We build small assembly cells and hire them out. In each, a linear axis picks a part, turns it and sets it down. We need a pneumatic swivel gripper: one unit that grips with two parallel jaws and turns them about its own axis.

Customers change parts often, run long shifts and send cells back worn. Fitters must reset both ends of the swing on the machine with hand keys, and be able to renew seals. Hoses and switch cables must stay still while the jaws swing. Our 4 mm round-slot magnetic switches must sense the grip and both swing ends.

Fixed interfaces:
- Mounting below and on both sides: two M5 threads 30 mm apart, each with a 9 H7 seat 2.1 mm deep.
- Mounting behind: a dovetail 34 mm wide, 5 mm high, 60°.
- Air: M5 ports.
- Fingers, on each jaw's top: two M4 threads 14 mm apart, two 2.5 H8 holes 12 mm apart.
- Fingers, on each jaw's end: one M4 thread 10 mm below the top; the same pin holes 3 mm below it.

| Target or limit | Value |
|---|---|
| Volume | 800 a year |
| Air | 3 to 8 bar; ratings at 6 bar |
| Surroundings | 5 to 60 °C |
| Swing | 210°; ends settable anywhere within it, with 5° fine adjustment each |
| Swivel torque, before friction | 2.5 N m |
| Swivel speed | 840°/s |
| Jaw stroke | 7 mm each |
| Opening force | 96 N per jaw |
| Payload held by closing jaws | 0.85 kg (friction 0.1, safety 2) |
| Static load along the swivel axis | 250 N per jaw |
| Jaw play | 0.02 mm |
| Envelope in all positions, without fingers | 110 × 90 × 175 mm high |
| Mass | 1.5 kg |

The designer's answer:

**1. Forces that size the unit**

The payload sets the closing force: 0.85 × 9.81 × 2 / (2 × 0.1) = 83 N per jaw. Opening needs 96 N. Strength is checked at 8 bar, where the swivel gives 3.3 N m.

**2. Keep the air out of the swinging head**

A gripper cylinder in the head would need two air passages through rotating seals, and its switches would swing. I put the cylinder in the fixed foot and run a 7 mm rod up through a hollow swivel shaft. All ports and switches then stand still. The stack is foot 43, swivel housing 42.7, stop drum and gap 32.6, head 33, jaws and cap 7.5: 158.8 mm in all.

**3. One vane for 210°**

Two vanes would double the torque, but their two dividers would limit the swing to less than 180°. A rack and pinion also works. Round a 12 mm hollow shaft the pinion's pitch radius is about 8 mm, so the rack travels 29 mm. With teeth, pistons and ends it is about 85 mm long, nearly the whole 90 mm width. A vane housing is 67.4 mm square.

The chamber has radius 23.2, hub radius 10.5 and height 20: 0.6 × 20 × (23.2² − 10.5²)/2 = 2.57 N m, or 2.5 less the R3 corners. Those corners let one nitrile lip run round the vane without a joint.

The housing parts at the chamber's mid-plane, so both halves are open to the cutter. An O-ring seals the joint. At 8 bar at most 1.8 kN parts the halves, or on average 440 N for each of four M4 screws.

**4. A shaft located at one end**

A 6201 bearing below the chamber locates the shaft, and a 6902 above floats with 0.5 mm of room. A 360 N blow at the stops puts 360 × 48.3/36.5 = 480 N on the upper bearing, whose static rating is over 2 kN.

Jaws and air can pull with 0.5 + 0.25 = 0.75 kN. Makers allow so small a bearing a quarter of its static rating as thrust. The lighter 6901 could take 1.46/4 = 0.37 kN, half of what is needed; the 6201 takes 3.1/4 = 0.775 kN. Makers' ratings differ, so the order must ask for 3.1 kN. The bearing sits in a 32 mm seat behind an M34×1 collar. The core holes of the side mounting threads end blind, as they would otherwise run into that seat.

The vane drives the shaft through a 13 mm hexagon with one corner cut off. It fits one way only, so the vane can't be assembled out of phase with the shaft.

**5. End the swing outside the motor**

A vane that strikes its divider can't be adjusted and loads the seals' carriers. Pinned cams would give only steps. Two stainless cams are therefore clamped anywhere round a T-grooved drum, each by one M4 screw at 3.5 N m. That gives about 4.4 kN of clamping. With dry friction of 0.15, a cam holds 4.4 × 0.15 × (23 + 20.5)/26.4 = 1.1 kN.

Each cam meets a hard nitrile buffer on an M10×1 stop screw, 26.4 mm from the axis. I estimate the blow at 360 N. The stop screws in by 2.8 mm, about 6°.

To reset a cam, the fitter backs its stop out three turns, reaches the cam screw through a side hole in the shroud, and turns the head by hand while the key holds the cam. The buffer passes through the stop's thread, so it can be changed on the machine.

**6. Bore 20 and a 13:8 lever**

The mounting threads lie 15 mm from the axis. A 25 mm bore would touch them; 20 mm leaves a 2.5 mm wall. The piston gives 188 N up and 165 N down.

I allow 18 N for seals and 28% for pins and guides. Equal lever arms would then open with only 61 N per jaw. Arms of 13 and 8 mm give about 99 N opening and 86 N closing. Both arms tilt together, so the ratio holds over the stroke. The rod travels 7 × 13/8 = 11.4 mm.

The levers, the spool that moves them and its yoke are case-hardened steel, because the lever heads slide under load.

**7. Let the piston turn too**

A swivel joint in the rod would need a thrust bearing. Instead the yoke's walls flank the lever heads, so rod and piston turn with the head. The piston seal slips round at 0.15 m/s at most. The yoke ends the stroke against shaft and head, which turn with it, and the piston stays 0.5 mm clear of both cylinder ends.

**8. Jaws ground to their own head**

The jaws are hardened 420 stainless and run on the hard-anodised ribs of a T-slot in the aluminium head. Each is ground to its measured head, with 0.02 mm of play at most at 20 °C. The price is that a spare jaw must be ground to its head or supplied with one.

**9. Sensing**

The piston carries a ring magnet beside two switch slots in the foot. Each cam carries a disc magnet that comes close to a fixed switch rail at the end of the swing. The cams are austenitic so that they don't short their magnets.

**Making 800 a year**

- Extruded and sawn: cylinder block and switch rails. The die gives dovetail, port rib and switch slots along the full length.
- Milled: housings, stop block, head, vane, divider, cams and their nuts, stop locks, levers and jaws. Chamber half and joint face are cut in one clamping.
- Turned: shaft, flange, spacer, cam disc, collar, piston and its cap, rod, spool, yoke and stop screws. The shaft's bearing seats and the rod are ground.
- Moulded: acetal shroud (0.5° draft) and cap (1°); nitrile seals and buffers. Acetal and nitrile suit 5 to 60 °C.
- Bought: bearings, O-rings, guide ring, rod bush, magnets, pins, shaft nut, screws and check valve.

**Assembly and service**

1. Fit lower bearing, joint seal, pins, vane and divider into the lower housing.
2. Fit rails, locks, stops and buffers to the stop block, screw it to the upper housing, and close the housing. Add the upper bearing.
3. Build the drum on the shaft, lower it through the vane and tighten its nut from below. Fit the shroud.
4. In the upturned head, fit jaws, spool, levers, yoke and rod. Lower the head onto the drum.
5. From below, fit collar, piston and cylinder block. Fit the cap.
6. Test for leaks at 8 bar and smooth running at 3 bar.

Once the grip cylinder has been vented by hand, the piston seal is reached by removing four foot screws. Vane seals need the unit on a bench and the order reversed. No hose or cable runs inside.

**Check against the brief**

| Target | Result | Verdict |
|---|---|---|
| 800 a year | only the mouldings and two profiles need moulds or dies; hours for milling, and for grinding 1,600 jaws to their heads, must be added up | not shown |
| 3 to 8 bar | seals drag the swivel by about 0.4 N m; 3 bar gives 1.25 | to be tested |
| 5 to 60 °C | nitrile serves from about −30 to 100 °C, acetal to about 90 °C | met, but for jaw play |
| Swing 210°, settable, 5° fine | 210°, stepless, about 6° | met |
| 2.5 N m before friction | 2.5 N m; about 2.1 delivered | met |
| 840°/s | 15.7 cm³ in 0.25 s is 13 m/s in a 2.5 mm airway | to be tested |
| Jaw stroke 7 mm | 7 mm | met |
| Opening 96 N | about 99 N, on estimated friction | to be tested |
| Payload 0.85 kg | 86 N against 83 N | to be tested |
| 250 N per jaw | 1.8 MPa on the ribs, whose aluminium yields at about 275; with air thrust at 8 bar, 750 N along the lower bearing, which may carry 775 N | met |
| Play 0.02 mm | 0.02 mm at 20 °C; at 60 °C the slot outgrows the jaw by 12.8 × 13 × 10⁻⁶ × 40 = 0.007 mm, so jaws must be ground to 0.013 mm | missed when hot |
| 110 × 90 × 175 mm | 100 × 81 × 159 mm, jaws open and turning; the check valve has no place yet | met without the valve |
| 1.5 kg | about 1.33 kg, which leaves 0.17 kg for the check valve; that must be chosen and weighed | not shown with the valve |
| Ends reset by hand key, seals renewable | keys reach cams, stops and locks from outside; vane seals need a bench | met |
| Long shifts | levers and jaws hardened, seals and buffers renewable; an endurance test needs a cycle count from the buyer | not shown |
| 4 mm switches sense grip and swing ends | slots 4.2 mm; magnet field at the switches not measured | to be tested |
| Interfaces and still hoses | as given | met |

The weak spots are the 3% margin in grip force, an equally small one in the lower bearing's thrust, and cams that rely on a dry drum and a correctly tightened screw. A cam withstands the 360 N blow until friction or torque falls to a third, so the fitter's instructions must ask for a dry drum and 3.5 N m. The unit has no brake or spring, so it holds neither part nor position without air. A falling part can hurt a hand, so each unit comes with a double piloted check valve that traps the jaws' air, with a vent button for the fitter. It is fixed beside the foot, in the two grip hoses. The jaws then stay under pressure when the supply is vented, so a label on the foot must tell the fitter to press the button before reaching between them or opening the foot. Valve and label aren't in the model yet. The hoses from it to the foot must be short, as a burst there would still drop the part. That hazard stays open; a valve screwed straight onto the ports would end it. How long the seals then hold the grip must be tested before release. Nothing yet keeps the head from turning without air: the buyer must say whether the cells allow that, or the swivel needs a brake.

design.py (build123d, millimetres) builds the pieces and their assembly, and ends with product, the parts list, where each made piece names the folder of its shop programs. Its other words: bodies: what moves as one, the first standing still; joins: how the copies of a body hold; joints: a tree, each at 0 in the pose drawn; stops: copies that meet at the end of a range; loops: pins that close a linkage; cables: drawn only; order: each copy with the way it comes from, and how far; show: about six seconds of the product at work; stands: false if it is held, hung or bolted down; mounted: what a wall, door or bench holds; along: threaded on before the wire is fixed; bends: pressed aside as the other moves; part_of: the larger machine; carries: the load of its use; yearly: how many are made in a year; spec: the ratings, loads, sizes and flows of such a product; drives: what moves each axis; tools: tool points with their payload. Part 1 of 2:

FILE: design.py
"""Pneumatic swivel gripper unit, size 20: a vane motor turns a parallel gripper, whose piston sits in the fixed foot."""
from dataclasses import dataclass
from math import asin, copysign, cos, degrees, radians, sin, sqrt, tan

from build123d import *


DRILL_POINT = 140


@dataclass(frozen=True)
class Bore:
    """A drilled hole: tapped if it has a pitch; seat is a counterbore (diameter, depth), sink a 90 degree countersink."""
    d: float
    depth: float
    pitch: float = 0
    reamed: bool = False
    through: bool = False
    flat: bool = False
    seat: tuple = ()
    sink: float = 0

    @property
    def drill_d(self):
        return round(20 * (self.d - self.pitch - 0.1 * self.reamed)) / 20

    @property
    def drill_depth(self):
        return self.depth if self.through else self.depth + 1.55 * self.pitch + 0.6 * self.reamed


# General
EDGE, LEAD_IN = 0.3, 0.5
FIT = 0.04  # play of pilots and slides
HARD_COAT = 0.025  # hard anodising, which grows outward by half on each of two faces
RING_CORD, RING_GROOVE_W, RING_GROOVE_DEPTH = 1.5, 2, 1.2  # static O-ring glands, 20% squeeze
SLEEVE_SEAT = (9, 2.1)
MOUNT_PITCH = 30
PORT = Bore(5, 5.5, 0.8, sink=5.4)  # M5 pneumatic port
AIRWAY = Bore(2.5, 15, through=True)

# Heights above the bottom face
BLOCK_H, Z_SEAM, Z_DECK, Z_STOP, Z_HEAD, Z_PIVOT, Z_HEAD_TOP, Z_JAW_TOP, Z_TOP = 43, 73.5, 85.7, 102.8, 118.3, 134.3, 151.3, 156.8, 158.8

# Motion
SWING, JAW_STROKE = 105, 7
PIVOT_X = 17
ROD_ARM, JAW_ARM = 13, 8  # at 6 bar, less 18 N of seal drag and 28% in pins and guides: 99 N a jaw opening, 86 N closing
ROD_STROKE = JAW_STROKE * ROD_ARM / JAW_ARM
LEVER_TILT = degrees(asin(JAW_STROKE / 2 / JAW_ARM))

# Bearings 6201 and 6902: bore, outside, width, outside of the inner ring
LOW_BEARING, TOP_BEARING = (12, 32, 10, 18.4), (15, 28, 7, 19.2)
LOW_RELIEF_D, LOW_RELIEF_H = 26, 0.5  # keeps housing and rod collar off the lower bearing's inner ring and seals
LOW_SEAT_D = LOW_BEARING[1] - 0.01  # M7; this bearing locates the shaft, clamped between a shoulder and the rod collar
TOP_SEAT_D, TOP_FLOAT = TOP_BEARING[1] + 0.01, 0.5  # H7; this one floats, clear of the seat's floor
LOW_SHAFT_D, TOP_SHAFT_D = LOW_BEARING[0] - 0.01, TOP_BEARING[0] - 0.01  # g6

# Cylinder block
BLOCK_FRONT, BLOCK_BACK, BLOCK_W, BLOCK_R, PROFILE_R = 16, -15, 54.6, 1, 0.5
RIB_FRONT, RIB_W = 20.5, 12
DOVETAIL_W, DOVETAIL_H, DOVETAIL_ANGLE = 34, 5, 60
C_SLOT_D, C_SLOT_MOUTH, C_SLOT_X, C_SLOT_Y = 4.2, 3, 13.5, 8  # C-slot for 4 mm round proximity switches
CYLINDER_D, CYLINDER_FLOOR, COLLAR_SEAT, COLLAR_SEAT_D = 20, 3.5, 2, 24
GRIP_PORTS = [(RIB_FRONT, 0, 5.3), (RIB_FRONT, 0, 34.6)]
FOOT_MOUNT = Bore(5, 12.1, 0.8, seat=SLEEVE_SEAT, sink=SLEEVE_SEAT[0] + 2 * EDGE)
FOOT_MOUNTS = [(0, s * MOUNT_PITCH / 2) for s in (-1, 1)]
FOOT_SCREWS = [(x, y) for x in (-10, 10) for y in (-20, 20)]
FOOT_CLEAR, FOOT_TAP = Bore(4.5, BLOCK_H, through=True, seat=(8, 5)), Bore(4, 8.2, 0.7)

# Vane housing, from the seam
HOUSING_W, HOUSING_CORNER_D, HOUSING_R = 67.4, 84, 2
LOWER_H, UPPER_H = Z_SEAM - BLOCK_H, Z_DECK - Z_SEAM
SEAM_GAP, SEAM_DEPTH = 0.5, 0.8
CHAMBER_R, CHAMBER_HALF, CHAMBER_CORNER = 23.2, 10, 3
HUB_R, JOURNAL_D, JOURNAL_END, LAND_D = 10.5, 18, 14, 18.4
JOINT_RING, JOINT_GROOVE_DEPTH, TONGUE_PLAY = (50, RING_CORD), 2.5, 0.2  # a tongue presses the O-ring into a groove round the chamber
JOINT_OUT_D = JOINT_RING[0] + 2 * RING_CORD
JOINT_IN_D, TONGUE_H = JOINT_OUT_D - 2 * RING_GROOVE_W, JOINT_GROOVE_DEPTH - RING_GROOVE_DEPTH
COLLAR_TAP = Bore(34, 4.7, 1, flat=True, sink=34.2)
ROOF_R, ROOF_TOP, BOSS_R, BOSS_TOP = 23.2, 16, 17, JOURNAL_END + TOP_BEARING[2]
SWIVEL_PORTS = [(HOUSING_W / 2, y, -7.7) for y in (-8, 8)]
SIDE_MOUNT = FOOT_MOUNT
SIDE_MOUNTS = {s: [(k * MOUNT_PITCH / 2, s * HOUSING_W / 2, 9 - LOWER_H) for k in (-1, 1)] for s in (-1, 1)}
SCREW_CIRCLE_R, SCREW_ANGLES = 29.7, (-135, -74, 74, 135)  # under the shroud, behind the sensor rails
HOUSING_SCREWS = [(SCREW_CIRCLE_R * cos(radians(a)), SCREW_CIRCLE_R * sin(radians(a))) for a in SCREW_ANGLES]
HOUSING_CLEAR, HOUSING_TAP = Bore(4.5, UPPER_H, through=True, seat=(7.5, 4.4)), Bore(4, 9.4, 0.7)
DOWEL, DOWEL_HOLE = (3, 8), Bore(2.98, 4, reamed=True, sink=3.6)
DOWEL_SLIP = Bore(3.03, 4.5, reamed=True, sink=3.6)
DOWEL_LOOSE = Bore(3.1, 4.5, reamed=True, sink=3.6)  # only centres the stop block; its four screws carry the load
HOUSING_DOWELS, DECK_DOWELS = [(0, -SCREW_CIRCLE_R), (0, SCREW_CIRCLE_R)], [(28.5, -9), (28.5, 9)]

# Vane and divider, from the seam
VANE_GAP, VANE_W, VANE_ROOT_R, DIVIDER_W = 0.2, 8, 3.2, 12
DRIVE_HEX, JOURNAL_LEAD_IN, HEX_MOUTH_D, HEX_MOUTH_POINT = 13, 0.9, 14.8, 118
SEAL_T, SEAL_SQUEEZE, SEAL_LIP, SEAL_GROOVE_W, SEAL_GROOVE_DEPTH = 2, 0.25, 0.8, 2.4, 2.2  # 70 Shore A, 10% squeeze
HUB_GROOVE_W, HUB_LIP_W, HUB_LIP_H, HUB_STRETCH = 2, 0.5, 1, 0.4
CORE_IN, CORE_OUT, CORE_HALF = HUB_R + SEAL_GROOVE_DEPTH, CHAMBER_R - SEAL_GROOVE_DEPTH, CHAMBER_HALF - SEAL_GROOVE_DEPTH
DIVIDER_PINS, DIVIDER_PIN_L = [(18, -3.6), (18, 3.6)], 24  # outside the lower bearing's seat
DIVIDER_PIN_SEAT, DIVIDER_PIN_HOLE = Bore(2.53, 2.1, reamed=True, sink=3), Bore(2.6, 2 * CHAMBER_HALF, through=True)

# Stop block, from the deck. u runs along a stop toward the front, v outward from the swivel axis.
FLANK_ANGLE, FLANK_V, REAR_U, FRONT_U, NOTCH_X, NOTCH_R, THROAT_R, STOP_BLOCK_H = 21, 32.3, 11.4, 38.2, 42.4, 8, 23.6, 23.9
STOP_V, STOP_H = 26.4, Z_STOP - Z_DECK
APRON_X, APRON_H, APRON_EDGE_R, APRON_SEAT_X, APRON_NOTCH_R = 40, 8.6, 0.6, 37.5, 3.25
APRON_SCREWS = [(y, -APRON_H / 2) for y in (-17.5, 17.5)]
APRON_CLEAR, APRON_TAP = Bore(3.4, APRON_SEAT_X - HOUSING_W / 2, through=True), Bore(3, 7, 0.5)
DECK_SCREW_U = 14.2  # under each stop a screw from the housing's joint face holds the block's rear down
DECK_CLEAR, DECK_TAP = Bore(3.4, UPPER_H, through=True, seat=(6, 3.3)), Bore(3, 8, 0.5)
STOP_TAP = Bore(10, FRONT_U - REAR_U, 1, through=True)
LOCK_DROP, LOCK_W, LOCK_POCKET_W = 8.5, 7, 7.3
LOCK_BACK, LOCK_FRONT, LOCK_TIP, LOCK_POCKET_DEPTH = 0.7, 4, 4, 7.5
LOCK_CONE_D, LOCK_CONE_H, LOCK_THROW = 6, 0.8, 0.4
LOCK_CONE_AT = (0, -LOCK_DROP - LOCK_THROW)
LOCK_CLEAR, LOCK_TAP = Bore(4, LOCK_FRONT + LOCK_CONE_H, through=True), Bore(3, 7, 0.5, sink=LOCK_CONE_D + 2 * LOCK_THROW)
HOOK_U, HOOK_DEPTH = 36.3, 0.4
SHROUD_SCREW_U, SHROUD_SCREW_H = 27.1, 9.3
SHROUD_TAP = Bore(2.5, 3.4, 0.45, flat=True)

# Sensor rail
RAIL_L, RAIL_V, RAIL_H, RAIL_W = 35.8, 30, 6.2, 5.1
RAIL_U = FRONT_U - RAIL_L / 2
TAB_W, TAB_L, TAB_T, TAB_SCREW, TAB_POCKET_R = 6, 6.5, 2, 3.3, 2.2
SMALL_HEAD_D, SMALL_HEAD_H, SMALL_HEAD_RIM = 4.7, 1.5, 0.4  # ISO 14581 M2.5 countersunk head
TAB_SINK = 5.6  # ISO 15065; takes the whole head, so that the stop block lies flat on the deck
TAB_CLEAR, TAB_TAP = Bore(2.7, TAB_T, through=True, sink=TAB_SINK), Bore(2.5, 4.8, 0.45)
TAB_HEAD_DEPTH = (TAB_SINK - SMALL_HEAD_D) / 2 - SMALL_HEAD_RIM
RAIL_PLAY = 0.2

# Shroud, from the deck
SHROUD_R, SHROUD_H, SHROUD_WALL, SHROUD_CROWN_R, SHROUD_DRAFT = HOUSING_W / 2, 30.6, 1.2, 2.5, 0.5
SHROUD_END_U, SHROUD_NOTCH_U, SHROUD_NOTCH_H, LID_END_X, LID_OPENING = 39.5, 1.3, 6.5, 22.4, 41.2
SHROUD_TIP_WALL = 0.9  # clears the stop's collar
SIGHT_U, SIGHT_HOLE = 8.6, Bore(7.5, 2, through=True)  # for the key of the cam screws
SHROUD_SCREW_V = SHROUD_R - SHROUD_SCREW_H * tan(radians(SHROUD_DRAFT))
SHROUD_CLEAR = Bore(2.9, 2, through=True, sink=SMALL_HEAD_D)

# Stop screw, from its tip
# The buffer is 90 Shore A, about 550 N/mm. The rated load at full speed and 6 bar presses it in by 0.65 with 360 N; it takes 0.3 J at 1.05.
BUFFER_D, BUFFER_H, BUFFER_SQUEEZE = 8.4, 3, 0.2  # squeezed by the vane at rest
BUFFER_SEAT_D, BUFFER_SEAT, BUFFER_SHANK, BUFFER_GRIP = 4.5, 5, 4.5, 0.3
CAM_FACE_U = 9  # where a cam comes to rest
TIP_U = CAM_FACE_U + BUFFER_H - BUFFER_SQUEEZE
STOP_L, STOP_COLLAR_D, STOP_COLLAR = 40, 12, (29.4, 35.4)
STOP_RINGS, STOP_RING_DEPTH = (25.9, 27.1, 36.4, 37.6, 38.8), 0.75
STOP_KEY, STOP_KEY_DEPTH, STOP_KEY_PILOT = 3, 3.5, Bore(3.05, 4.5, sink=4.2)
STOP_R = STOP_TAP.d / 2
STOP_PROFILE = [(STOP_R - 0.8, 0), (STOP_R, 0.8), (STOP_R, STOP_COLLAR[0]), (STOP_COLLAR_D / 2 - EDGE, STOP_COLLAR[0]),
                (STOP_COLLAR_D / 2, STOP_COLLAR[0] + EDGE), (STOP_COLLAR_D / 2, STOP_COLLAR[1] - EDGE),
                (STOP_COLLAR_D / 2 - EDGE, STOP_COLLAR[1]), (STOP_R, STOP_COLLAR[1]), (STOP_R, STOP_L - LEAD_IN), (STOP_R - LEAD_IN, STOP_L)]
STOP_RELIEF = (8.5, 1.5)  # lets the stop be screwed in up to its collar
STOP_THREAD_L = STOP_COLLAR[0] - STOP_RELIEF[1]

# Lever, from its pivot
LEVER_T, LEVER_HUB_R, ROD_BALL_D, JAW_BALL_D, LEVER_FILLET = 6, 4, 4, 6, 1.6
ROD_BALL_NOSE = 1.3  # cut flat to clear the spool's neck
ROD_ARM_W, JAW_ARM_W = (5.6, 1.6), (5, 1.6)  # at the pivot and at the ball
BALL_PLAY = 0.1  # the heads are hardened and not ground
PIVOT_PIN = (3, 28)
LEVER_BORE = PIVOT_PIN[0] + 0.03

# Spool and yoke, from the yoke's floor. The levers' heads lie between that floor and the spool's cheek.
SPOOL_D, SPOOL_CHEEK, SPOOL_NECK_D, SPOOL_ROOT_R, SPOOL_GAP = 12.5, 2.5, 4.8, 0.5, ROD_BALL_D + BALL_PLAY
SPOOL_H = SPOOL_GAP + SPOOL_CHEEK
SPOOL_STUD_L, SPOOL_RUN_OUT, ROD_TAP = 9, 1.5, Bore(3, 7.5, 0.5)
SPOOL_PROFILE = [(ROD_TAP.d / 2 - 0.4, -SPOOL_STUD_L), (ROD_TAP.d / 2, 0.4 - SPOOL_STUD_L), (ROD_TAP.d / 2, 0), (SPOOL_NECK_D / 2, 0),
                 (SPOOL_NECK_D / 2, SPOOL_GAP), (SPOOL_D / 2, SPOOL_GAP), (SPOOL_D / 2, SPOOL_H - LEAD_IN), (SPOOL_D / 2 - LEAD_IN, SPOOL_H)]
YOKE_FLOOR, YOKE_WALL_H, YOKE_HOLE_D = 2.5, 3, 3.1
ROD_FLATS, ROD_FLATS_H, YOKE_SLOT_W, YOKE_SLOT_H = 5, 1.7, 5.1, 1.5  # key the rod to the yoke
YOKE_BOTTOM = -YOKE_FLOOR - YOKE_SLOT_H
YOKE_FOOT_D, YOKE_FOOT_TOP = 15, -1  # ends the stroke on the shaft and in the head, which turn with it
YOKE_PROFILE = [(YOKE_FOOT_D / 2 - EDGE, YOKE_BOTTOM), (YOKE_FOOT_D / 2, YOKE_BOTTOM + EDGE), (YOKE_FOOT_D / 2, YOKE_FOOT_TOP),
                (SPOOL_D / 2, YOKE_FOOT_TOP), (SPOOL_D / 2, YOKE_WALL_H - LEAD_IN), (SPOOL_D / 2 - LEAD_IN, YOKE_WALL_H)]
Z_SPOOL = Z_PIVOT - ROD_STROKE / 2 - SPOOL_GAP / 2

# Drum (flange, spacer, cam disc) and cams, from the height of the stops
DRUM_R, LIP_R, SLIT_HALF, ROOM_HALF, DRUM_TOP = 23, 20.5, 2.5, 5.3, 11.2  # T-groove for the cam nuts
NECK_R, NECK_TOP = 20, Z_HEAD - Z_STOP
SPIGOT_D, SPIGOT_FLATS, SPIGOT_R, SPIGOT_H = 28, 24, 6, 8.7
DRUM_BORE, SPACER_D = TOP_BEARING[0] + FIT, 22
DISC_FOOT, DISC_NOSE_R, RELIEF_H = Z_SEAM + BOSS_TOP - Z_STOP, 9.5, 0.5
SHAFT_HEAD_D, SHAFT_HEAD_FLATS = 20, 16
SOCKET_L, SOCKET_R, SOCKET_FLOOR = 22, 4.2, 10.2  # takes the shaft's head
FLANGE_OUTSIDE = [(DRUM_R - EDGE, SLIT_HALF), (DRUM_R, SLIT_HALF + EDGE), (DRUM_R, DRUM_TOP - EDGE), (DRUM_R - EDGE, DRUM_TOP),
                  (NECK_R, DRUM_TOP), (NECK_R, NECK_TOP - EDGE), (NECK_R - EDGE, NECK_TOP)]
FLANGE_INSIDE = [(LIP_R, SLIT_HALF), (LIP_R, ROOM_HALF), (DRUM_BORE / 2 + EDGE, ROOM_HALF), (DRUM_BORE / 2, ROOM_HALF + EDGE), (DRUM_BORE / 2, NECK_TOP)]
DISC_OUTSIDE = [(DISC_NOSE_R, DISC_FOOT), (DISC_NOSE_R + RELIEF_H, DISC_FOOT + RELIEF_H), (DRUM_R - EDGE, DISC_FOOT + RELIEF_H),
                (DRUM_R, DISC_FOOT + RELIEF_H + EDGE), (DRUM_R, -SLIT_HALF - EDGE), (DRUM_R - EDGE, -SLIT_HALF)]
DISC_INSIDE = [(DRUM_BORE / 2, DISC_FOOT), (DRUM_BORE / 2, -ROOM_HALF - EDGE), (DRUM_BORE / 2 + EDGE, -ROOM_HALF), (LIP_R, -ROOM_HALF), (LIP_R, -SLIT_HALF)]
SPACER_OUTSIDE = [(SPACER_D / 2 - EDGE, -ROOM_HALF), (SPACER_D / 2, EDGE - ROOM_HALF), (SPACER_D / 2, ROOM_HALF - EDGE), (SPACER_D / 2 - EDGE, ROOM_HALF)]
SPACER_INSIDE = [(DRUM_BORE / 2, -ROOM_HALF), (DRUM_BORE / 2, ROOM_HALF - EDGE), (DRUM_BORE / 2 + EDGE, ROOM_HALF)]
CAM_R, CAM_ANGLE, CAM_CORNER = 31.7, 13.5, 0.5  # set side by side, the cams give the full swing
CAM_H = 19.5  # passes over the sensor rail even when clamped at the bottom of its play in the T-groove
CAM_FACE_ANGLE = (90 + FLANK_ANGLE - SWING) - CAM_ANGLE
CAM_CLEAR = Bore(4.5, 10, through=True, seat=(7.4, 4.3))
CAM_MAGNET, CAM_MAGNET_AT, CAM_MAGNET_HOLE = (4, 3), (28.5, 2.4), Bore(4.1, 3.1, flat=True)  # in the corner nearest the sensor rail
NUT_ANGLE, NUT_H, NUT_T = 12, 9.6, 6
NUT_TAP = Bore(4, NUT_T, 0.7, through=True)

# Shaft, from the seam
SHAFT_NUT_FLATS, SHAFT_NUT_H, SHAFT_PITCH, SHAFT_BORE, HEX_CORNER_D = 17, 4, 1, 7.5, 14.6
BUSH_D, BUSH_L, BUSH_GRIP = 9, 10, 0.04  # ISO 3547 wrapped bush in an H7 seat
NUT_SEAT = -JOURNAL_END - LOW_BEARING[2]
SHAFT_END, HEX_START, HEX_END = NUT_SEAT - 5.5, 0.5 - JOURNAL_END, 0.5
SHAFT_NECK = Z_STOP + SOCKET_FLOOR - Z_SEAM
SHAFT_TOP = Z_SPOOL + YOKE_BOTTOM - Z_SEAM
SHAFT_OUTSIDE = [(LOW_SHAFT_D / 2 - 0.7, SHAFT_END), (LOW_SHAFT_D / 2, SHAFT_END + 0.7), (LOW_SHAFT_D / 2, HEX_START),
                 (HEX_CORNER_D / 2, HEX_START + 1.3), (HEX_CORNER_D / 2, HEX_END), (TOP_SHAFT_D / 2, HEX_END + LEAD_IN),
                 (TOP_SHAFT_D / 2, SHAFT_NECK), (SHAFT_HEAD_D / 2 - EDGE, SHAFT_NECK), (SHAFT_HEAD_D / 2, SHAFT_NECK + EDGE),
                 (SHAFT_HEAD_D / 2, SHAFT_TOP - EDGE), (SHAFT_HEAD_D / 2 - EDGE, SHAFT_TOP)]
SHAFT_INSIDE = [(SHAFT_BORE / 2, SHAFT_END), (SHAFT_BORE / 2, SHAFT_TOP - BUSH_L), (BUSH_D / 2, SHAFT_TOP - BUSH_L),
                (BUSH_D / 2, SHAFT_TOP - LEAD_IN), (BUSH_D / 2 + EDGE, SHAFT_TOP)]

# Rod collar, from its underside
ROD_D, Z_COLLAR, COLLAR_WEB, COLLAR_CUP_D, COLLAR_BORE = 7, 36.5, 6, 21, 7.2
COLLAR_PLAY = 0.1  # the block seats on the housing, not on the collar
COLLAR_STEP, COLLAR_H = BLOCK_H - COLLAR_SEAT + COLLAR_PLAY - Z_COLLAR, Z_SEAM + NUT_SEAT - Z_COLLAR
COLLAR_R, COLLAR_PILOT_R, COLLAR_TOP_R = (CYLINDER_D - FIT) / 2, (COLLAR_SEAT_D - FIT) / 2, (LOW_BEARING[1] - FIT) / 2
COLLAR_RING_Z, ROD_RING_Z, ROD_GROOVE_D = 2.4, 3, 9.6  # the rod's seal has 12% squeeze
COLLAR_THREAD, THREAD_CHAMFER = (6.7, 10.7), 0.7
SPANNER_HOLE, SPANNER_HOLES = Bore(2, 2), [(-6.8, 0), (6.8, 0)]
COLLAR_OUTSIDE = [(COLLAR_R - EDGE, 0), (COLLAR_R, LEAD_IN), (COLLAR_R, COLLAR_STEP), (COLLAR_PILOT_R - EDGE, COLLAR_STEP),
                  (COLLAR_PILOT_R, COLLAR_STEP + EDGE), (COLLAR_PILOT_R, COLLAR_THREAD[0]), (COLLAR_TAP.d / 2 - THREAD_CHAMFER, COLLAR_THREAD[0]),
                  (COLLAR_TAP.d / 2, COLLAR_THREAD[0] + THREAD_CHAMFER), (COLLAR_TAP.d / 2, COLLAR_THREAD[1] - THREAD_CHAMFER),
                  (COLLAR_TAP.d / 2 - THREAD_CHAMFER, COLLAR_THREAD[1]), (COLLAR_TOP_R, COLLAR_THREAD[1]),
                  (COLLAR_TOP_R, COLLAR_H - LEAD_IN), (COLLAR_TOP_R - EDGE, COLLAR_H)]
COLLAR_INSIDE = [(COLLAR_BORE / 2, 0), (COLLAR_BORE / 2, COLLAR_WEB - LEAD_IN), (COLLAR_BORE / 2 + EDGE, COLLAR_WEB),
                 (COLLAR_CUP_D / 2, COLLAR_WEB), (COLLAR_CUP_D / 2, COLLAR_H - LOW_RELIEF_H),
                 (LOW_RELIEF_D / 2, COLLAR_H - LOW_RELIEF_H), (LOW_RELIEF_D / 2, COLLAR_H)]

# Piston and its cap, each from its underside
PISTON_D, NOSE_D, NOSE_H, PISTON_LAND, PISTON_H = 19.6, 12, 2.7, 8.1, 16.3
END_GAP = 0.5  # the piston turns with the head, so it touches neither end of its cylinder
PISTON_RING, PISTON_RING_Z, PISTON_GROOVE_D, PISTON_GROOVE_W = (16, 2), 5.5, 16.45, 2.7  # 11% squeeze
GUIDE_RING, RING_MAGNET, MAGNET_SEAT = (17, 20 - FIT, 4), (12, 19, 4), 12.2  # bore, outside, height
DRIVER_SLOT = (1.5, 1.2)
PISTON_TAP = Bore(5, 10.5, 0.8)
PISTON_PROFILE = [(NOSE_D / 2 - EDGE, 0), (NOSE_D / 2, EDGE), (NOSE_D / 2, NOSE_H), (PISTON_D / 2 - EDGE, NOSE_H), (PISTON_D / 2, NOSE_H + LEAD_IN),
                  (PISTON_D / 2, PISTON_LAND), ((GUIDE_RING[0] - FIT) / 2, PISTON_LAND), ((GUIDE_RING[0] - FIT) / 2, MAGNET_SEAT),
                  (RING_MAGNET[0] / 2 - 0.1, MAGNET_SEAT), (RING_MAGNET[0] / 2 - 0.1, PISTON_H - EDGE), (RING_MAGNET[0] / 2 - 0.1 - EDGE, PISTON_H)]
Z_PISTON, Z_ROD = CYLINDER_FLOOR + END_GAP, Z_COLLAR - END_GAP - ROD_STROKE
PISTON_CAP_H = Z_ROD - Z_PISTON - PISTON_H
PISTON_CAP_HOLE = Bore(5.2, PISTON_CAP_H, through=True)
PISTON_CAP_PROFILE = [(RING_MAGNET[1] / 2 - EDGE, 0), (RING_MAGNET[1] / 2, EDGE), (RING_MAGNET[1] / 2, PISTON_CAP_H - NOSE_H),
                      (NOSE_D / 2, PISTON_CAP_H - NOSE_H), (NOSE_D / 2, PISTON_CAP_H - EDGE), (NOSE_D / 2 - EDGE, PISTON_CAP_H)]

# Rod, from its shoulder
ROD_L, ROD_R, ROD_STUD_L, ROD_THREAD_L = Z_SPOOL - YOKE_FLOOR - Z_ROD, (ROD_D - FIT) / 2, 14, 11
ROD_PROFILE = [(PISTON_TAP.d / 2 - 0.6, -ROD_STUD_L), (PISTON_TAP.d / 2, 0.6 - ROD_STUD_L), (PISTON_TAP.d / 2, 0), (ROD_R - 0.2, 0),
               (ROD_R, 0.7), (ROD_R, ROD_L - EDGE), (ROD_R - EDGE, ROD_L)]

# Head, from its underside
HEAD_L, HEAD_W, HEAD_H, HEAD_END_R, HEAD_CORNER = 61, 40, Z_HEAD_TOP - Z_HEAD, 120, 1.2
SLOT_W, SLOT_NECK, SLOT_FLOOR, GUIDE_BOTTOM, GUIDE_TOP = 20.6, 12.8, 21.8, 25.9, 31.6
GUIDE_EDGE = 0.4  # keeps the ribs out of the corners of the jaws' grooves
SPIGOT_POCKET_H, SPOOL_ROOM_D, LEVER_SLOT_L, LEVER_SLOT_W = SPIGOT_H + EDGE, 13, 51, LEVER_T + 0.2
YOKE_ROOM_D, YOKE_ROOM_H = YOKE_FOOT_D + 0.5, Z_SPOOL + ROD_STROKE + YOKE_FOOT_TOP - Z_HEAD
PIVOT_H = Z_PIVOT - Z_HEAD
PIVOT_HOLE, PIVOT_TAP = Bore(PIVOT_PIN[0], 32, reamed=True, through=True), Bore(4, 7.1, 0.7)
PIVOT_MOUTHS = {s: [(x, s * HEAD_W / 2, PIVOT_H) for x in (-PIVOT_X, PIVOT_X)] for s in (-1, 1)}
END_SET_H, END_SET_TAP, END_SET_L = 6.2, Bore(4, 7.5, 0.7, through=True), 16
SIDE_SET_X, SIDE_SET_H, SIDE_SET_TAP = 3.8, 3.3, Bore(4, (HEAD_W - SPIGOT_FLATS) / 2, 0.7, through=True)
END_SET_MOUTHS = {s: [(s * HEAD_L / 2, 0, END_SET_H)] for s in (-1, 1)}
SIDE_SET_MOUTHS = {s: [(-s * SIDE_SET_X, s * HEAD_W / 2, SIDE_SET_H)] for s in (-1, 1)}
HEAD_SCREWS = [(-5.2, -14.6), (5.2, 14.6)]  # under the cap
HEAD_CLEAR, HEAD_TAP = Bore(3.4, HEAD_H, through=True, seat=(6, 10)), Bore(3, NECK_TOP - ROOM_HALF, 0.5, through=True)

# Jaw, from the swivel axis (shut) and its underside
JAW_END, JAW_INNER, JAW_W, JAW_H = 32, 1, 20, 16.5
Z_JAW = Z_JAW_TOP - JAW_H
JAW_PLAY = 0.02
GUIDE_PLAY = JAW_PLAY + HARD_COAT
JAW_GROOVE = (Z_HEAD + GUIDE_BOTTOM - Z_JAW - GUIDE_PLAY / 2, Z_HEAD + GUIDE_TOP - Z_JAW + GUIDE_PLAY / 2)
JAW_WEB = SLOT_NECK - GUIDE_PLAY
UNDERCUT_W, UNDERCUT_DEPTH, GUIDE_MOUTH_R = 1.2, 0.3, 0.6  # the wheel runs out in the grooves' corners
JAW_RECESS_W, JAW_RECESS_DEPTH = 6.2, 0.3
SCALLOP_X, SCALLOP_D, SCALLOP_H = -4.5, 14, 2.5  # clears the spool
JAW_POCKET_X, JAW_POCKET, JAW_POCKET_DEPTH = PIVOT_X - JAW_STROKE / 2, (JAW_BALL_D + BALL_PLAY, 9.6, 1.6), 6
FINGER_X, FINGER_PITCH, FINGER_DOWEL_PITCH = 20, 14, 12  # finger interface: M4 and 2.5 H8
FINGER_TAP, FINGER_END_TAP, FINGER_DOWEL = Bore(4, 5.4, 0.7), Bore(4, 8, 0.7), Bore(2.5, 4.5, reamed=True, sink=3)
FINGER_TAPS = [(FINGER_X + s * FINGER_PITCH / 2, 0, JAW_H - JAW_RECESS_DEPTH) for s in (-1, 1)]
FINGER_DOWELS = [(FINGER_X, s * FINGER_DOWEL_PITCH / 2, JAW_H) for s in (-1, 1)]
FINGER_END_TAPS = [(JAW_END, 0, JAW_H - 10)]
FINGER_END_DOWELS = [(JAW_END, s * FINGER_DOWEL_PITCH / 2, JAW_H - 3) for s in (-1, 1)]

# Cap, from the head's top
CAP_L, CAP_W, CAP_H, CAP_ARCH_R, CAP_CORNER, CAP_EDGE_R, CAP_DRAFT = 18, 37.4, Z_TOP - Z_HEAD_TOP, 72, 1.5, 0.6, 1
CAP_BRIDGE_W, CAP_BRIDGE_H = 20.8, Z_JAW_TOP - Z_HEAD_TOP + 0.25
CAP_SCREWS, CAP_SEAT_D, CAP_SEAT_H, CAP_HOLE_D, CAP_TAP = [(0, -15.5), (0, 15.5)], 4.2, 1.5, 2.3, Bore(2, 5.2, 0.4)
CAP_CORES, CAP_CORE, CAP_BOSS_R = [(x, y) for x in (-4.7, 4.7) for y in (-14.5, 14.5)], (6, 5.8, 4.3), 3

SIDES = (-1, 1)
UP, DOWN, BACK = (0, 0, 1), (0, 0, -1), (-1, 0, 0)
ON_BASE, AHEAD = (Align.CENTER, Align.CENTER, Align.MIN), (Align.MIN, Align.CENTER, Align.CENTER)
FAR = 100


def at(points, z):
    """Places in plan, raised to a height."""
    return [(x, y, z) for x, y in points]


def flank(side, u, v, z=0.0):
    """A point or direction by the stop on that side of the wedge."""
    a = radians(FLANK_ANGLE)
    return (u * cos(a) + v * sin(a), side * (v * cos(a) - u * sin(a)), z)


def stop_plane(side, u, z):
    """Square to a stop, on its axis, looking to the front; y is up."""
    along = Vector(flank(side, 1, 0))
    return Plane(flank(side, u, STOP_V, z), x_dir=Vector(UP).cross(along), z_dir=along)


def deck_screws(z=0.0):
    """The places of the two screws that hold the stop block down."""
    return [flank(side, DECK_SCREW_U, STOP_V, z) for side in SIDES]


def facing(point, way):
    """The place of a screw whose head looks that way."""
    return Location(Plane(point, z_dir=way))


def turned(*profile):
    """A solid of revolution about z from corners (radius, height)."""
    with BuildPart(mode=Mode.PRIVATE) as body:
        with BuildSketch(Plane.XZ):
            with BuildLine():
                Polyline(*profile, close=True)
            make_face()
        revolve(axis=Axis.Z)
    return body.part


def solid_turned(profile):
    """The same, filled to the axis."""
    return turned((0, profile[0][1]), *profile, (0, profile[-1][1]))


def ring(inner_d, outer_d, z0, z1, mode=Mode.ADD):
    """Adds or cuts a ring or disc about z."""
    add(turned((inner_d / 2, z0), (outer_d / 2, z0), (outer_d / 2, z1), (inner_d / 2, z1)), mode=mode)


def lead_in(d, z, inward, size=LEAD_IN):
    """Chamfers the mouth of a central bore; inward is +1 or -1 along z."""
    add(solid_turned([(d / 2 + size, z), (d / 2 - size, z + 2 * inward * size)]), mode=Mode.SUBTRACT)


def prism(sketch, z0, z1, mode=Mode.ADD):
    """Adds or cuts a sketch in plan between two heights."""
    extrude(sketch.moved(Pos(0, 0, z0)), amount=z1 - z0, dir=UP, mode=mode)


def slab(corners, way, mode=Mode.SUBTRACT):
    """Cuts or adds a flat polygon in space, swept along a vector."""
    add(Solid.extrude(Face(Wire.make_polygon(corners)), Vector(way)), mode=mode)


def drill(bore, mouths, way):
    """Drills a hole at each mouth. Threads are plain, at the major diameter."""
    r, core = bore.d / 2, bore.drill_d / 2
    profile = [(r, 0)]
    if bore.seat:
        profile = [(bore.seat[0] / 2, 0), (bore.seat[0] / 2, bore.seat[1]), (r, bore.seat[1])]
    if bore.sink:
        cone, (seat_r, floor) = bore.sink / 2, profile[1] if bore.seat else (0, 0)
        seat = [(seat_r, cone - seat_r), (seat_r, floor), (cone - floor, floor)] if bore.seat else []
        profile = [(cone + 0.05, -0.05), *seat, (r, cone - r)]
    profile.append((r, bore.depth))
    if bore.drill_depth > bore.depth:
        profile += [(core, bore.depth), (core, bore.drill_depth)]
    point = 0 if bore.through or bore.flat else core / tan(radians(DRILL_POINT / 2))
    tool = turned((0, profile[0][1]), *profile, (0, bore.drill_depth + point))
    add([facing(mouth, way) * tool for mouth in mouths], mode=Mode.SUBTRACT)


def rim(part, z):
    """The outer edges of the flat faces at a height."""
    return [e for f in part.faces().filter_by(Plane.XY) if abs(f.center().Z - z) < 1e-4 for e in f.outer_wire().edges()]


# ---------------------------------------------------------------- fixed pieces

def block_section():
    """The extruded section: port rib and two C-slots in front, dovetail behind."""
    root = DOVETAIL_W / 2 - DOVETAIL_H / tan(radians(DOVETAIL_ANGLE))
    tail = BLOCK_BACK - DOVETAIL_H
    lip = C_SLOT_Y + C_SLOT_MOUTH / 2
    with BuildSketch() as section:
        Polygon((RIB_FRONT, 0), (RIB_FRONT, RIB_W / 2), (C_SLOT_X, RIB_W / 2), (C_SLOT_X, lip), (BLOCK_FRONT, lip), (BLOCK_FRONT, BLOCK_W / 2),
                (BLOCK_BACK, BLOCK_W / 2), (BLOCK_BACK, root), (tail, DOVETAIL_W / 2), (tail, 0), align=None)
        fillet([v for v in section.vertices() if 0 < v.Y < BLOCK_W / 2 - 1 and abs(v.X - C_SLOT_X) > 1], PROFILE_R)
        fillet(section.vertices().group_by(Axis.Y)[-1], BLOCK_R)
        with Locations((C_SLOT_X, C_SLOT_Y)):
            Circle(C_SLOT_D / 2, mode=Mode.SUBTRACT)
        mirror(about=Plane.XZ)
    return section.sketch


def make_cylinder_block():
    with BuildPart() as block:
        prism(block_section(), 0, BLOCK_H)
        ring(0, CYLINDER_D, CYLINDER_FLOOR, BLOCK_H, Mode.SUBTRACT)
        ring(0, COLLAR_SEAT_D, BLOCK_H - COLLAR_SEAT, BLOCK_H, Mode.SUBTRACT)
        lead_in(CYLINDER_D, BLOCK_H - COLLAR_SEAT, -1)
        lead_in(COLLAR_SEAT_D, BLOCK_H, -1, EDGE)
        drill(PORT, GRIP_PORTS, BACK)
        drill(AIRWAY, GRIP_PORTS, BACK)
        drill(FOOT_MOUNT, at(FOOT_MOUNTS, 0), UP)
        drill(FOOT_CLEAR, at(FOOT_SCREWS, 0), UP)
    return block.part


def housing_outline(inset=0.0):
    """A square whose corners are cut to a circle."""
    with BuildSketch() as outline:
        Rectangle(HOUSING_W - 2 * inset, HOUSING_W - 2 * inset)
        Circle(HOUSING_CORNER_D / 2 - inset, mode=Mode.INTERSECT)
        fillet(outline.vertices(), HOUSING_R - inset)
    return outline.sketch


def chamber(gap=0.0):
    """The room that the vane sweeps, less a running gap."""
    with BuildPart(mode=Mode.PRIVATE) as room:
        Cylinder(CHAMBER_R - gap, 2 * (CHAMBER_HALF - gap), rotation=(0, 0, 90))
        fillet(room.edges().filter_by(GeomType.CIRCLE), CHAMBER_CORNER)
    return room.part


def cut_chamber(way):
    """Half of the chamber, with the journal's passage and the divider's pin seats."""
    add(chamber(), mode=Mode.SUBTRACT)
    ring(0, LAND_D, 0, way * JOURNAL_END, Mode.SUBTRACT)
    drill(DIVIDER_PIN_SEAT, at(DIVIDER_PINS, way * CHAMBER_HALF), (0, 0, way))


def make_lower_housing():
    with BuildPart() as housing:
        prism(housing_outline(), -LOWER_H, -SEAM_GAP)
        chamfer(rim(housing, -LOWER_H), EDGE)
        prism(housing_outline(SEAM_DEPTH), -SEAM_GAP, 0)
        cut_chamber(-1)
        # Groove of the joint seal; the land inside it and the face outside are one plane
        inner, outer = JOINT_IN_D / 2, JOINT_OUT_D / 2
        add(turned((inner, 0), (inner, -JOINT_GROOVE_DEPTH), (outer, -JOINT_GROOVE_DEPTH), (outer, -EDGE), (outer + EDGE, 0)), mode=Mode.SUBTRACT)
        # Bearing seat, behind the rod collar's thread
        ring(0, LOW_SEAT_D, -LOWER_H, -JOURNAL_END, Mode.SUBTRACT)
        ring(0, LOW_RELIEF_D, -LOWER_H, LOW_RELIEF_H - JOURNAL_END, Mode.SUBTRACT)
        drill(COLLAR_TAP, [(0, 0, -LOWER_H)], UP)
        lead_in(LOW_SEAT_D, COLLAR_TAP.drill_depth - LOWER_H, 1, EDGE)
        drill(HOUSING_TAP, at(HOUSING_SCREWS, 0), DOWN)
        drill(DOWEL_HOLE, at(HOUSING_DOWELS, 0), DOWN)
        drill(FOOT_TAP, at(FOOT_SCREWS, -LOWER_H), UP)
        drill(PORT, SWIVEL_PORTS, BACK)
        drill(AIRWAY, SWIVEL_PORTS, BACK)
        for side in SIDES:
            drill(SIDE_MOUNT, SIDE_MOUNTS[side], (0, -side, 0))
    return housing.part


def make_upper_housing():
    with BuildPart() as housing:
        prism(housing_outline(), 0, UPPER_H)
        chamfer(rim(housing, UPPER_H), EDGE)
        ring(0, 2 * ROOF_R, UPPER_H, ROOF_TOP)
        ring(0, 2 * BOSS_R, ROOF_TOP, BOSS_TOP)
        ring(JOINT_IN_D + TONGUE_PLAY, JOINT_OUT_D - TONGUE_PLAY, -TONGUE_H, 0)
        cut_chamber(1)
        ring(0, TOP_SEAT_D, JOURNAL_END - TOP_FLOAT, BOSS_TOP, Mode.SUBTRACT)
        lead_in(TOP_SEAT_D, BOSS_TOP, -1)
        drill(HOUSING_CLEAR, at(HOUSING_SCREWS, UPPER_H), DOWN)
        drill(DOWEL_SLIP, at(HOUSING_DOWELS, 0), UP)
        drill(DECK_CLEAR, deck_screws(), UP)
        drill(DOWEL_HOLE, at(DECK_DOWELS, UPPER_H), DOWN)
        drill(APRON_TAP, [(HOUSING_W / 2, y, UPPER_H + z) for y, z in APRON_SCREWS], BACK)
    return housing.part


def divider_outline():
    with BuildSketch() as outline:
        Rectangle(CHAMBER_R, DIVIDER_W, align=(Align.MIN, Align.CENTER))
        Circle(CHAMBER_R - VANE_GAP, mode=Mode.INTERSECT)
        Circle(HUB_R + VANE_GAP, mode=Mode.SUBTRACT)
    return outline.sketch


def blade(outline):
    """Fills the chamber's height, and is rounded to its corners."""
    prism(outline, VANE_GAP - CHAMBER_HALF, CHAMBER_HALF - VANE_GAP)
    add(chamber(VANE_GAP), mode=Mode.INTERSECT)


def make_divider():
    """The fixed wall between the two swivel ports, grooved all round for its seal."""
    with BuildPart() as divider:
        blade(divider_outline())
        with BuildSketch(Plane.XZ):
            Rectangle(FAR, FAR)
            with Locations((CORE_IN, 0)):
                Rectangle(CORE_OUT - CORE_IN, 2 * CORE_HALF, align=(Align.MIN, Align.CENTER), mode=Mode.SUBTRACT)
        extrude(amount=SEAL_GROOVE_W / 2, both=True, mode=Mode.SUBTRACT)
        drill(DIVIDER_PIN_HOLE, at(DIVIDER_PINS, CHAMBER_HALF), DOWN)
    return divider.part


def lip_seal(start, core_start):
    """A nitrile band round a core, bevelled to a narrow lip where it wipes the chamber."""
    with BuildPart() as seal:
        with BuildSketch() as band:
            with Locations((start, 0)):
                Rectangle(CHAMBER_R + SEAL_SQUEEZE - start, 2 * (CHAMBER_HALF + SEAL_SQUEEZE), align=(Align.MIN, Align.CENTER))
            fillet(band.vertices().group_by(Axis.X)[-1], CHAMBER_CORNER + SEAL_SQUEEZE)
        extrude(amount=SEAL_T / 2, both=True)
        chamfer(rim(seal, SEAL_T / 2) + rim(seal, -SEAL_T / 2), SEAL_LIP)
        with Locations((core_start, 0)):
            Box(CORE_OUT - core_start, 2 * CORE_HALF, FAR, align=AHEAD, mode=Mode.SUBTRACT)
    return seal.part


def make_divider_seal():
    return lip_seal(HUB_R - SEAL_SQUEEZE, CORE_IN)


def make_vane_seal():
    """The ends of its legs press on the hub seals."""
    return lip_seal(HUB_R - SEAL_SQUEEZE, 0)


def make_hub_seal():
    """A solid nitrile ring, stretched onto a journal, that carries the hub's round face on to the chamber's floor.
    The divider's lip wipes both; air on its bare outside presses it onto the journal and its own lip onto the floor."""
    bore, r, top = (JOURNAL_D - HUB_STRETCH) / 2, HUB_R - HUB_STRETCH / 4, SEAL_GROOVE_DEPTH + SEAL_SQUEEZE
    with BuildPart() as seal:
        add(turned((bore, 0), (r, 0), (r, top), (r - HUB_LIP_W, top), (bore, top - HUB_LIP_H)))
    return seal.part


def stop_block_outline():
    """The wedge in plan: hollow behind for the drum, with a front face square to each stop."""
    notch_v = (NOTCH_X - flank(1, FRONT_U, 0)[0]) / sin(radians(FLANK_ANGLE))
    half = [(FRONT_U, notch_v), (FRONT_U, FLANK_V), (REAR_U, FLANK_V), (REAR_U, THROAT_R / 2)]
    with BuildSketch() as outline:
        Polygon(*[flank(1, u, v)[:2] for u, v in half], *[flank(-1, u, v)[:2] for u, v in reversed(half)], align=None)
        fillet([v for v in outline.vertices() if abs(v.X - NOTCH_X) < 1e-4], NOTCH_R)
        Circle(THROAT_R, mode=Mode.SUBTRACT)
    return outline.sketch


def apron_outline():
    with BuildSketch() as outline:
        add(stop_block_outline())
        with Locations((HOUSING_W / 2, 0)):
            Rectangle(APRON_X - HOUSING_W / 2, FAR, align=(Align.MIN, Align.CENTER), mode=Mode.INTERSECT)
        fillet(outline.vertices().group_by(Axis.X)[0], APRON_EDGE_R)
    return outline.sketch


def apron_notch(y, z):
    """The seat of an apron screw's head, open downward and to the flank."""
    r = APRON_NOTCH_R
    with BuildSketch(Plane.YZ.offset(APRON_SEAT_X)) as notch:
        with Locations((y + copysign(r, y), z - r)):
            RectangleRounded(4 * r, 4 * r, r)
    return notch.sketch


def tab_pocket(side):
    """The recess for a sensor rail's tab, open to the flank."""
    inner, outer = RAIL_V - TAB_L - TAB_POCKET_R, FLANK_V + TAB_POCKET_R
    with BuildSketch() as pocket:
        with Locations(flank(side, RAIL_U, (inner + outer) / 2)):
            RectangleRounded(TAB_W + 2 * RAIL_PLAY, outer - inner, TAB_POCKET_R, rotation=-side * FLANK_ANGLE)
    return pocket.sketch


def lock_outline(width):
    """A slot from a stop's axis down to its locking screw."""
    with BuildSketch() as outline:
        with Locations((0, -LOCK_DROP / 2)):
            SlotCenterToCenter(LOCK_DROP, width, rotation=90)
    return outline.sketch


def make_stop_block():
    with BuildPart() as block:
        prism(stop_block_outline(), 0, STOP_BLOCK_H)
        chamfer(rim(block, STOP_BLOCK_H), EDGE)
        prism(apron_outline(), -APRON_H, 0)
        for y, z in APRON_SCREWS:
            extrude(apron_notch(y, z), amount=APRON_X - APRON_SEAT_X, mode=Mode.SUBTRACT)
            drill(APRON_CLEAR, [(APRON_SEAT_X, y, z)], BACK)
        drill(DECK_TAP, deck_screws(), UP)
        drill(DOWEL_LOOSE, at(DECK_DOWELS, 0), UP)
        for side in SIDES:
            inward, rearward = flank(side, 0, -1), flank(side, -1, 0)
            # Stop thread, and the pocket of its lock
            drill(STOP_TAP, [flank(side, FRONT_U, STOP_V, STOP_H)], rearward)
            extrude(stop_plane(side, FRONT_U, STOP_H) * lock_outline(LOCK_POCKET_W), amount=LOCK_POCKET_DEPTH, dir=rearward, mode=Mode.SUBTRACT)
            drill(LOCK_TAP, [flank(side, FRONT_U - LOCK_POCKET_DEPTH, STOP_V, STOP_H - LOCK_DROP)], rearward)
            # Rebates for the sensor rail and the shroud's hook
            for u, v, height in ((0, RAIL_V, RAIL_H + RAIL_PLAY), (HOOK_U, FLANK_V - HOOK_DEPTH, STOP_BLOCK_H)):
                corners = [(u, v), (SHROUD_END_U, v), (SHROUD_END_U, SHROUD_R), (u, SHROUD_R)]
                slab([flank(side, *corner) for corner in corners], (0, 0, height))
            prism(tab_pocket(side), 0, TAB_T, Mode.SUBTRACT)
            drill(TAB_TAP, [flank(side, RAIL_U, RAIL_V - TAB_SCREW, TAB_T)], UP)
            drill(SHROUD_TAP, [flank(side, SHROUD_SCREW_U, FLANK_V, SHROUD_SCREW_H)], inward)
    return block.part


def rail_section():
    """A C-slot for a 4 mm round switch, with a flat back at x = 0 and a foot behind it."""
    r = RAIL_H / 2
    with BuildSketch() as section:
        Rectangle(r, RAIL_H, align=Align.MIN)
        Rectangle(TAB_L, TAB_T, align=(Align.MAX, Align.MIN))
        with Locations((r, r)):
            Circle(r)
            Circle(C_SLOT_D / 2, mode=Mode.SUBTRACT)
            Rectangle(RAIL_H, C_SLOT_MOUTH, align=(Align.MIN, Align.CENTER), mode=Mode.SUBTRACT)
        with Locations((RAIL_W, 0)):
            Rectangle(RAIL_H, RAIL_H, align=Align.MIN, mode=Mode.SUBTRACT)
    return section.sketch


def make_sensor_rail():
    with BuildPart() as rail:
        prism(rail_section(), -RAIL_L / 2, RAIL_L / 2)
        # Of the foot only a tab is left
        with Locations(*[(0, 0, s * (TAB_W + RAIL_L) / 2) for s in SIDES]):
            Box(TAB_L, RAIL_H, RAIL_L, align=(Align.MAX, Align.MIN, Align.CENTER), mode=Mode.SUBTRACT)
        drill(TAB_CLEAR, [(-TAB_SCREW, 0, 0)], (0, 1, 0))
    return rail.part


def shroud_form(inset):
    """The shroud's drafted teardrop as a solid, inset from its outside."""
    height = SHROUD_H - inset
    with BuildPart(mode=Mode.PRIVATE) as form:
        with BuildSketch():
            r = SHROUD_R - inset
            with BuildLine():
                ThreePointArc(flank(1, 0, r), (-r, 0), flank(-1, 0, r))
                Polyline(flank(-1, 0, r), flank(-1, 1.5 * SHROUD_END_U, r), flank(1, 1.5 * SHROUD_END_U, r), flank(1, 0, r))
            make_face()
        extrude(amount=height)
        draft([f for f in form.faces() if abs(f.normal_at().Z) < 0.5], Plane.XY, SHROUD_DRAFT)
        fillet(ShapeList(rim(form, height)).sort_by(Axis.X)[:3], SHROUD_CROWN_R - inset)
    return form.part


def shroud_trims():
    """What is left open: over the stop block, and (each side) along the rail and beyond the tip."""
    lean = tan(radians(2 * SHROUD_DRAFT))
    with BuildPart(mode=Mode.PRIVATE) as above:
        corners = [(LID_END_X, STOP_BLOCK_H), (FAR, STOP_BLOCK_H), (FAR, STOP_BLOCK_H + FAR), (LID_END_X - FAR * lean, STOP_BLOCK_H + FAR)]
        slab([(x, -FAR, z) for x, z in corners], (0, 2 * FAR, 0), Mode.ADD)
    with BuildPart(mode=Mode.PRIVATE) as below:
        for side in SIDES:
            corners = [(SHROUD_NOTCH_U, 0), (FAR, 0), (FAR, SHROUD_NOTCH_H), (SHROUD_NOTCH_U + SHROUD_NOTCH_H * lean, SHROUD_NOTCH_H)]
            slab([flank(side, u, 0, z) for u, z in corners], flank(side, 0, FAR), Mode.ADD)
    with BuildPart(mode=Mode.PRIVATE) as ahead:
        for side in SIDES:
            corners = [(SHROUD_END_U + SHROUD_H * lean / 2, 0), (FAR, 0), (FAR, SHROUD_H), (SHROUD_END_U - SHROUD_H * lean / 2, SHROUD_H)]
            slab([flank(side, u, THROAT_R / 2, z) for u, z in corners], flank(side, 0, SHROUD_R), Mode.ADD)
    return above.part, below.part, ahead.part


def shroud_room():
    """The shroud's inside; a step near each tip leaves a hook, and beyond that it widens for the stop's collar."""
    lean = SHROUD_H * tan(radians(SHROUD_DRAFT))
    hook_v = SHROUD_R - SHROUD_WALL - HOOK_DEPTH + 0.1
    with BuildPart(mode=Mode.PRIVATE) as room:
        add(shroud_form(SHROUD_WALL))
        for side in SIDES:
            corners = [(hook_v, 0), (SHROUD_R, 0), (SHROUD_R, SHROUD_H), (hook_v - lean, SHROUD_H)]
            slab([flank(side, HOOK_U + EDGE, v, z) for v, z in corners], flank(side, FAR, 0))
            tip_v = SHROUD_R - SHROUD_TIP_WALL
            corners = [(RAIL_V, 0), (tip_v, 0), (tip_v - lean, SHROUD_H), (RAIL_V, SHROUD_H)]
            slab([flank(side, FRONT_U - EDGE, v, z) for v, z in corners], flank(side, SHROUD_END_U - HOOK_U, 0), Mode.ADD)
    return room.part

def shroud_moulding():
    """The shroud as it leaves the mould."""
    with BuildPart() as shroud:
        add(shroud_form(0))
        add(shroud_room(), mode=Mode.SUBTRACT)
        for trim in shroud_trims():
            add(trim, mode=Mode.SUBTRACT)
        # The lid is open to the front, round the flange's neck
        with BuildSketch(Plane.XY.offset(SHROUD_H)):
            SlotCenterPoint((FAR / 2, 0), (0, 0), LID_OPENING)
        extrude(amount=-SHROUD_WALL, mode=Mode.SUBTRACT)
    return shroud.part


def make_shroud():
    with BuildPart() as shroud:
        add(shroud_moulding())
        for side in SIDES:
            drill(SIGHT_HOLE, [flank(side, SIGHT_U, SHROUD_R, STOP_H)], flank(side, 0, -1))
            drill(SHROUD_CLEAR, [flank(side, SHROUD_SCREW_U, SHROUD_SCREW_V, SHROUD_SCREW_H)], flank(side, 0, -1))
    return shroud.part


def hex_socket(flats, z, depth):
    """Sinks a hexagon down from a height."""
    with BuildSketch() as hexagon:
        RegularPolygon(flats / 2, 6, major_radius=False)
    prism(hexagon.sketch, z - depth, z, Mode.SUBTRACT)


def make_stop_screw():
    """M10x1, drawn at full swing; 2.8 turns inward take 6 degrees off it, and the collar ends the adjustment."""
    half = 2 * STOP_RING_DEPTH * tan(radians(30))
    with BuildPart() as stop:
        add(solid_turned(STOP_PROFILE))
        for z in STOP_RINGS:
            add(turned((STOP_R - STOP_RING_DEPTH, z), (STOP_R + STOP_RING_DEPTH, z - half), (STOP_R + STOP_RING_DEPTH, z + half)), mode=Mode.SUBTRACT)
        ring(STOP_RELIEF[0], STOP_COLLAR_D, STOP_THREAD_L, STOP_COLLAR[0], Mode.SUBTRACT)
        ring(0, BUFFER_SEAT_D, 0, BUFFER_SEAT, Mode.SUBTRACT)
        drill(STOP_KEY_PILOT, [(0, 0, STOP_L)], DOWN)
        hex_socket(STOP_KEY, STOP_L, STOP_KEY_DEPTH)
    return stop.part


def make_buffer():
    """A hard nitrile pad that covers the stop's tip and passes through its tapped hole. The cam rests on it and never meets steel."""
    shank_r, r = (BUFFER_SEAT_D + BUFFER_GRIP) / 2, BUFFER_D / 2
    with BuildPart() as buffer:
        add(solid_turned([(shank_r - LEAD_IN, -BUFFER_SHANK), (shank_r, LEAD_IN - BUFFER_SHANK), (shank_r, 0), (r, 0), (r, BUFFER_H)]))
        fillet(rim(buffer, BUFFER_H), LEAD_IN)
    return buffer.part


def saddle_outline():
    with BuildSketch() as outline:
        add(lock_outline(LOCK_W))
        with Locations((0, -LOCK_TIP)):
            Rectangle(FAR, FAR, align=(Align.CENTER, Align.MIN), mode=Mode.SUBTRACT)
    return outline.sketch


def make_stop_lock():
    """A brass saddle whose cone sits off centre in a countersink: the screw draws it in, and so wedges it against the stop's thread."""
    r = LOCK_CONE_D / 2
    cone = solid_turned([(r - LOCK_CONE_H, -LOCK_CONE_H), (r, 0), (r, LOCK_BACK)])
    with BuildPart() as lock:
        prism(saddle_outline(), LOCK_BACK, LOCK_FRONT)
        ring(0, STOP_TAP.d, 0, LOCK_FRONT, Mode.SUBTRACT)
        with Locations(LOCK_CONE_AT):
            add(cone)
        drill(LOCK_CLEAR, at([LOCK_CONE_AT], LOCK_FRONT), DOWN)
    return lock.part


# ---------------------------------------------------------------- swivelling pieces

def vane_outline():
    with BuildSketch() as outline:
        Rectangle(CHAMBER_R, VANE_W, align=(Align.MIN, Align.CENTER))
        Circle(CHAMBER_R - VANE_GAP, mode=Mode.INTERSECT)
        Circle(HUB_R)
        fillet([v for v in outline.vertices() if 0 < v.X < HUB_R], VANE_ROOT_R)
    return outline.sketch


def drive_outline(play=0.0):
    """A hexagon with one corner cut off, toward the blade and the cams: the shaft enters the vane one way only."""
    r = (DRIVE_HEX - play) / 2
    with BuildSketch() as outline:
        RegularPolygon(r, 6, major_radius=False)
        with Locations((r, 0)):
            Rectangle(FAR, FAR, align=(Align.MIN, Align.CENTER), mode=Mode.SUBTRACT)
    return outline.sketch


def make_vane():
    r, edge, mouth = JOURNAL_D / 2, JOURNAL_LEAD_IN, HEX_MOUTH_D / 2
    with BuildPart() as vane:
        blade(vane_outline())
        # Journals; their ends bear on the bearings' inner rings
        add(solid_turned([(r - edge, -JOURNAL_END), (r, edge - JOURNAL_END), (r, JOURNAL_END - LEAD_IN), (r - LEAD_IN, JOURNAL_END)]))
        # Bore, and the drive socket with its lead-in
        ring(0, DRUM_BORE, 0, JOURNAL_END, Mode.SUBTRACT)
        prism(drive_outline(), -JOURNAL_END, 0, Mode.SUBTRACT)
        add(turned((0, 0), (mouth, 0), (0, -mouth / tan(radians(HEX_MOUTH_POINT / 2)))), mode=Mode.SUBTRACT)
        # Seal grooves round each journal, and over top, tip and bottom
        for end in SIDES:
            ring(JOURNAL_D, JOURNAL_D + 2 * HUB_GROOVE_W, end * CORE_HALF, end * CHAMBER_HALF, Mode.SUBTRACT)
            with Locations((HUB_R - LEAD_IN, 0, end * CHAMBER_HALF)):
                Box(FAR, SEAL_GROOVE_W, 2 * SEAL_GROOVE_DEPTH, align=AHEAD, mode=Mode.SUBTRACT)
        with Locations((CORE_OUT, 0, 0)):
            Box(FAR, SEAL_GROOVE_W, FAR, align=AHEAD, mode=Mode.SUBTRACT)
    return vane.part


def make_shaft():
    with BuildPart() as shaft:
        add(turned(*SHAFT_OUTSIDE, *reversed(SHAFT_INSIDE)))
        with BuildSketch(Plane.XY.offset(HEX_START)):
            Circle(SHAFT_HEAD_D)
            add(drive_outline(FIT), mode=Mode.SUBTRACT)
        extrude(amount=HEX_END - HEX_START, mode=Mode.SUBTRACT)
        with BuildSketch(Plane.XY.offset(SHAFT_NECK)):
            Circle(SHAFT_HEAD_D)
            Rectangle(SOCKET_L, SHAFT_HEAD_FLATS - FIT, mode=Mode.SUBTRACT)
        extrude(amount=SHAFT_TOP - SHAFT_NECK, mode=Mode.SUBTRACT)
    return shaft.part


def spigot_outline(play=0.0):
    """A round pilot with two flats, which keys the head to the flange."""
    with BuildSketch() as outline:
        Circle((SPIGOT_D - play) / 2)
        Rectangle(FAR, SPIGOT_FLATS - play, mode=Mode.INTERSECT)
        fillet([v for v in outline.vertices() if abs(v.Y) > 1], SPIGOT_R)
    return outline.sketch


def socket_outline():
    with BuildSketch() as outline:
        RectangleRounded(SOCKET_L, SHAFT_HEAD_FLATS, SOCKET_R)
    return outline.sketch


def make_flange():
    with BuildPart() as flange:
        add(turned(*FLANGE_OUTSIDE, *reversed(FLANGE_INSIDE)))
        prism(spigot_outline(FIT), NECK_TOP, NECK_TOP + SPIGOT_H)
        prism(socket_outline(), SOCKET_FLOOR, NECK_TOP + SPIGOT_H, Mode.SUBTRACT)
        chamfer(flange.edges().group_by(Axis.Z)[-1], EDGE)
        drill(HEAD_TAP, at(HEAD_SCREWS, NECK_TOP), DOWN)
    return flange.part


def make_spacer():
    with BuildPart() as spacer:
        add(turned(*SPACER_OUTSIDE, *reversed(SPACER_INSIDE)))
    return spacer.part


def make_cam_disc():
    with BuildPart() as disc:
        add(turned(*DISC_OUTSIDE, *reversed(DISC_INSIDE)))
    return disc.part


def cam_outline():
    """A piece of ring about its screw (x); the striking face meets the stop squarely."""
    with BuildSketch() as outline:
        Circle(CAM_R)
        Circle(DRUM_R, mode=Mode.SUBTRACT)
        with Locations(Rot(0, 0, -CAM_ANGLE) * Pos(0, 0.1)):
            Rectangle(FAR, FAR, align=Align.MIN, mode=Mode.INTERSECT)
        with Locations(Rot(0, 0, CAM_FACE_ANGLE) * Pos(0, CAM_FACE_U)):
            Rectangle(FAR, FAR, align=(Align.MIN, Align.MAX), mode=Mode.INTERSECT)
        fillet([v for v in outline.vertices() if abs(v.Y) > 1], CAM_CORNER)
    return outline.sketch
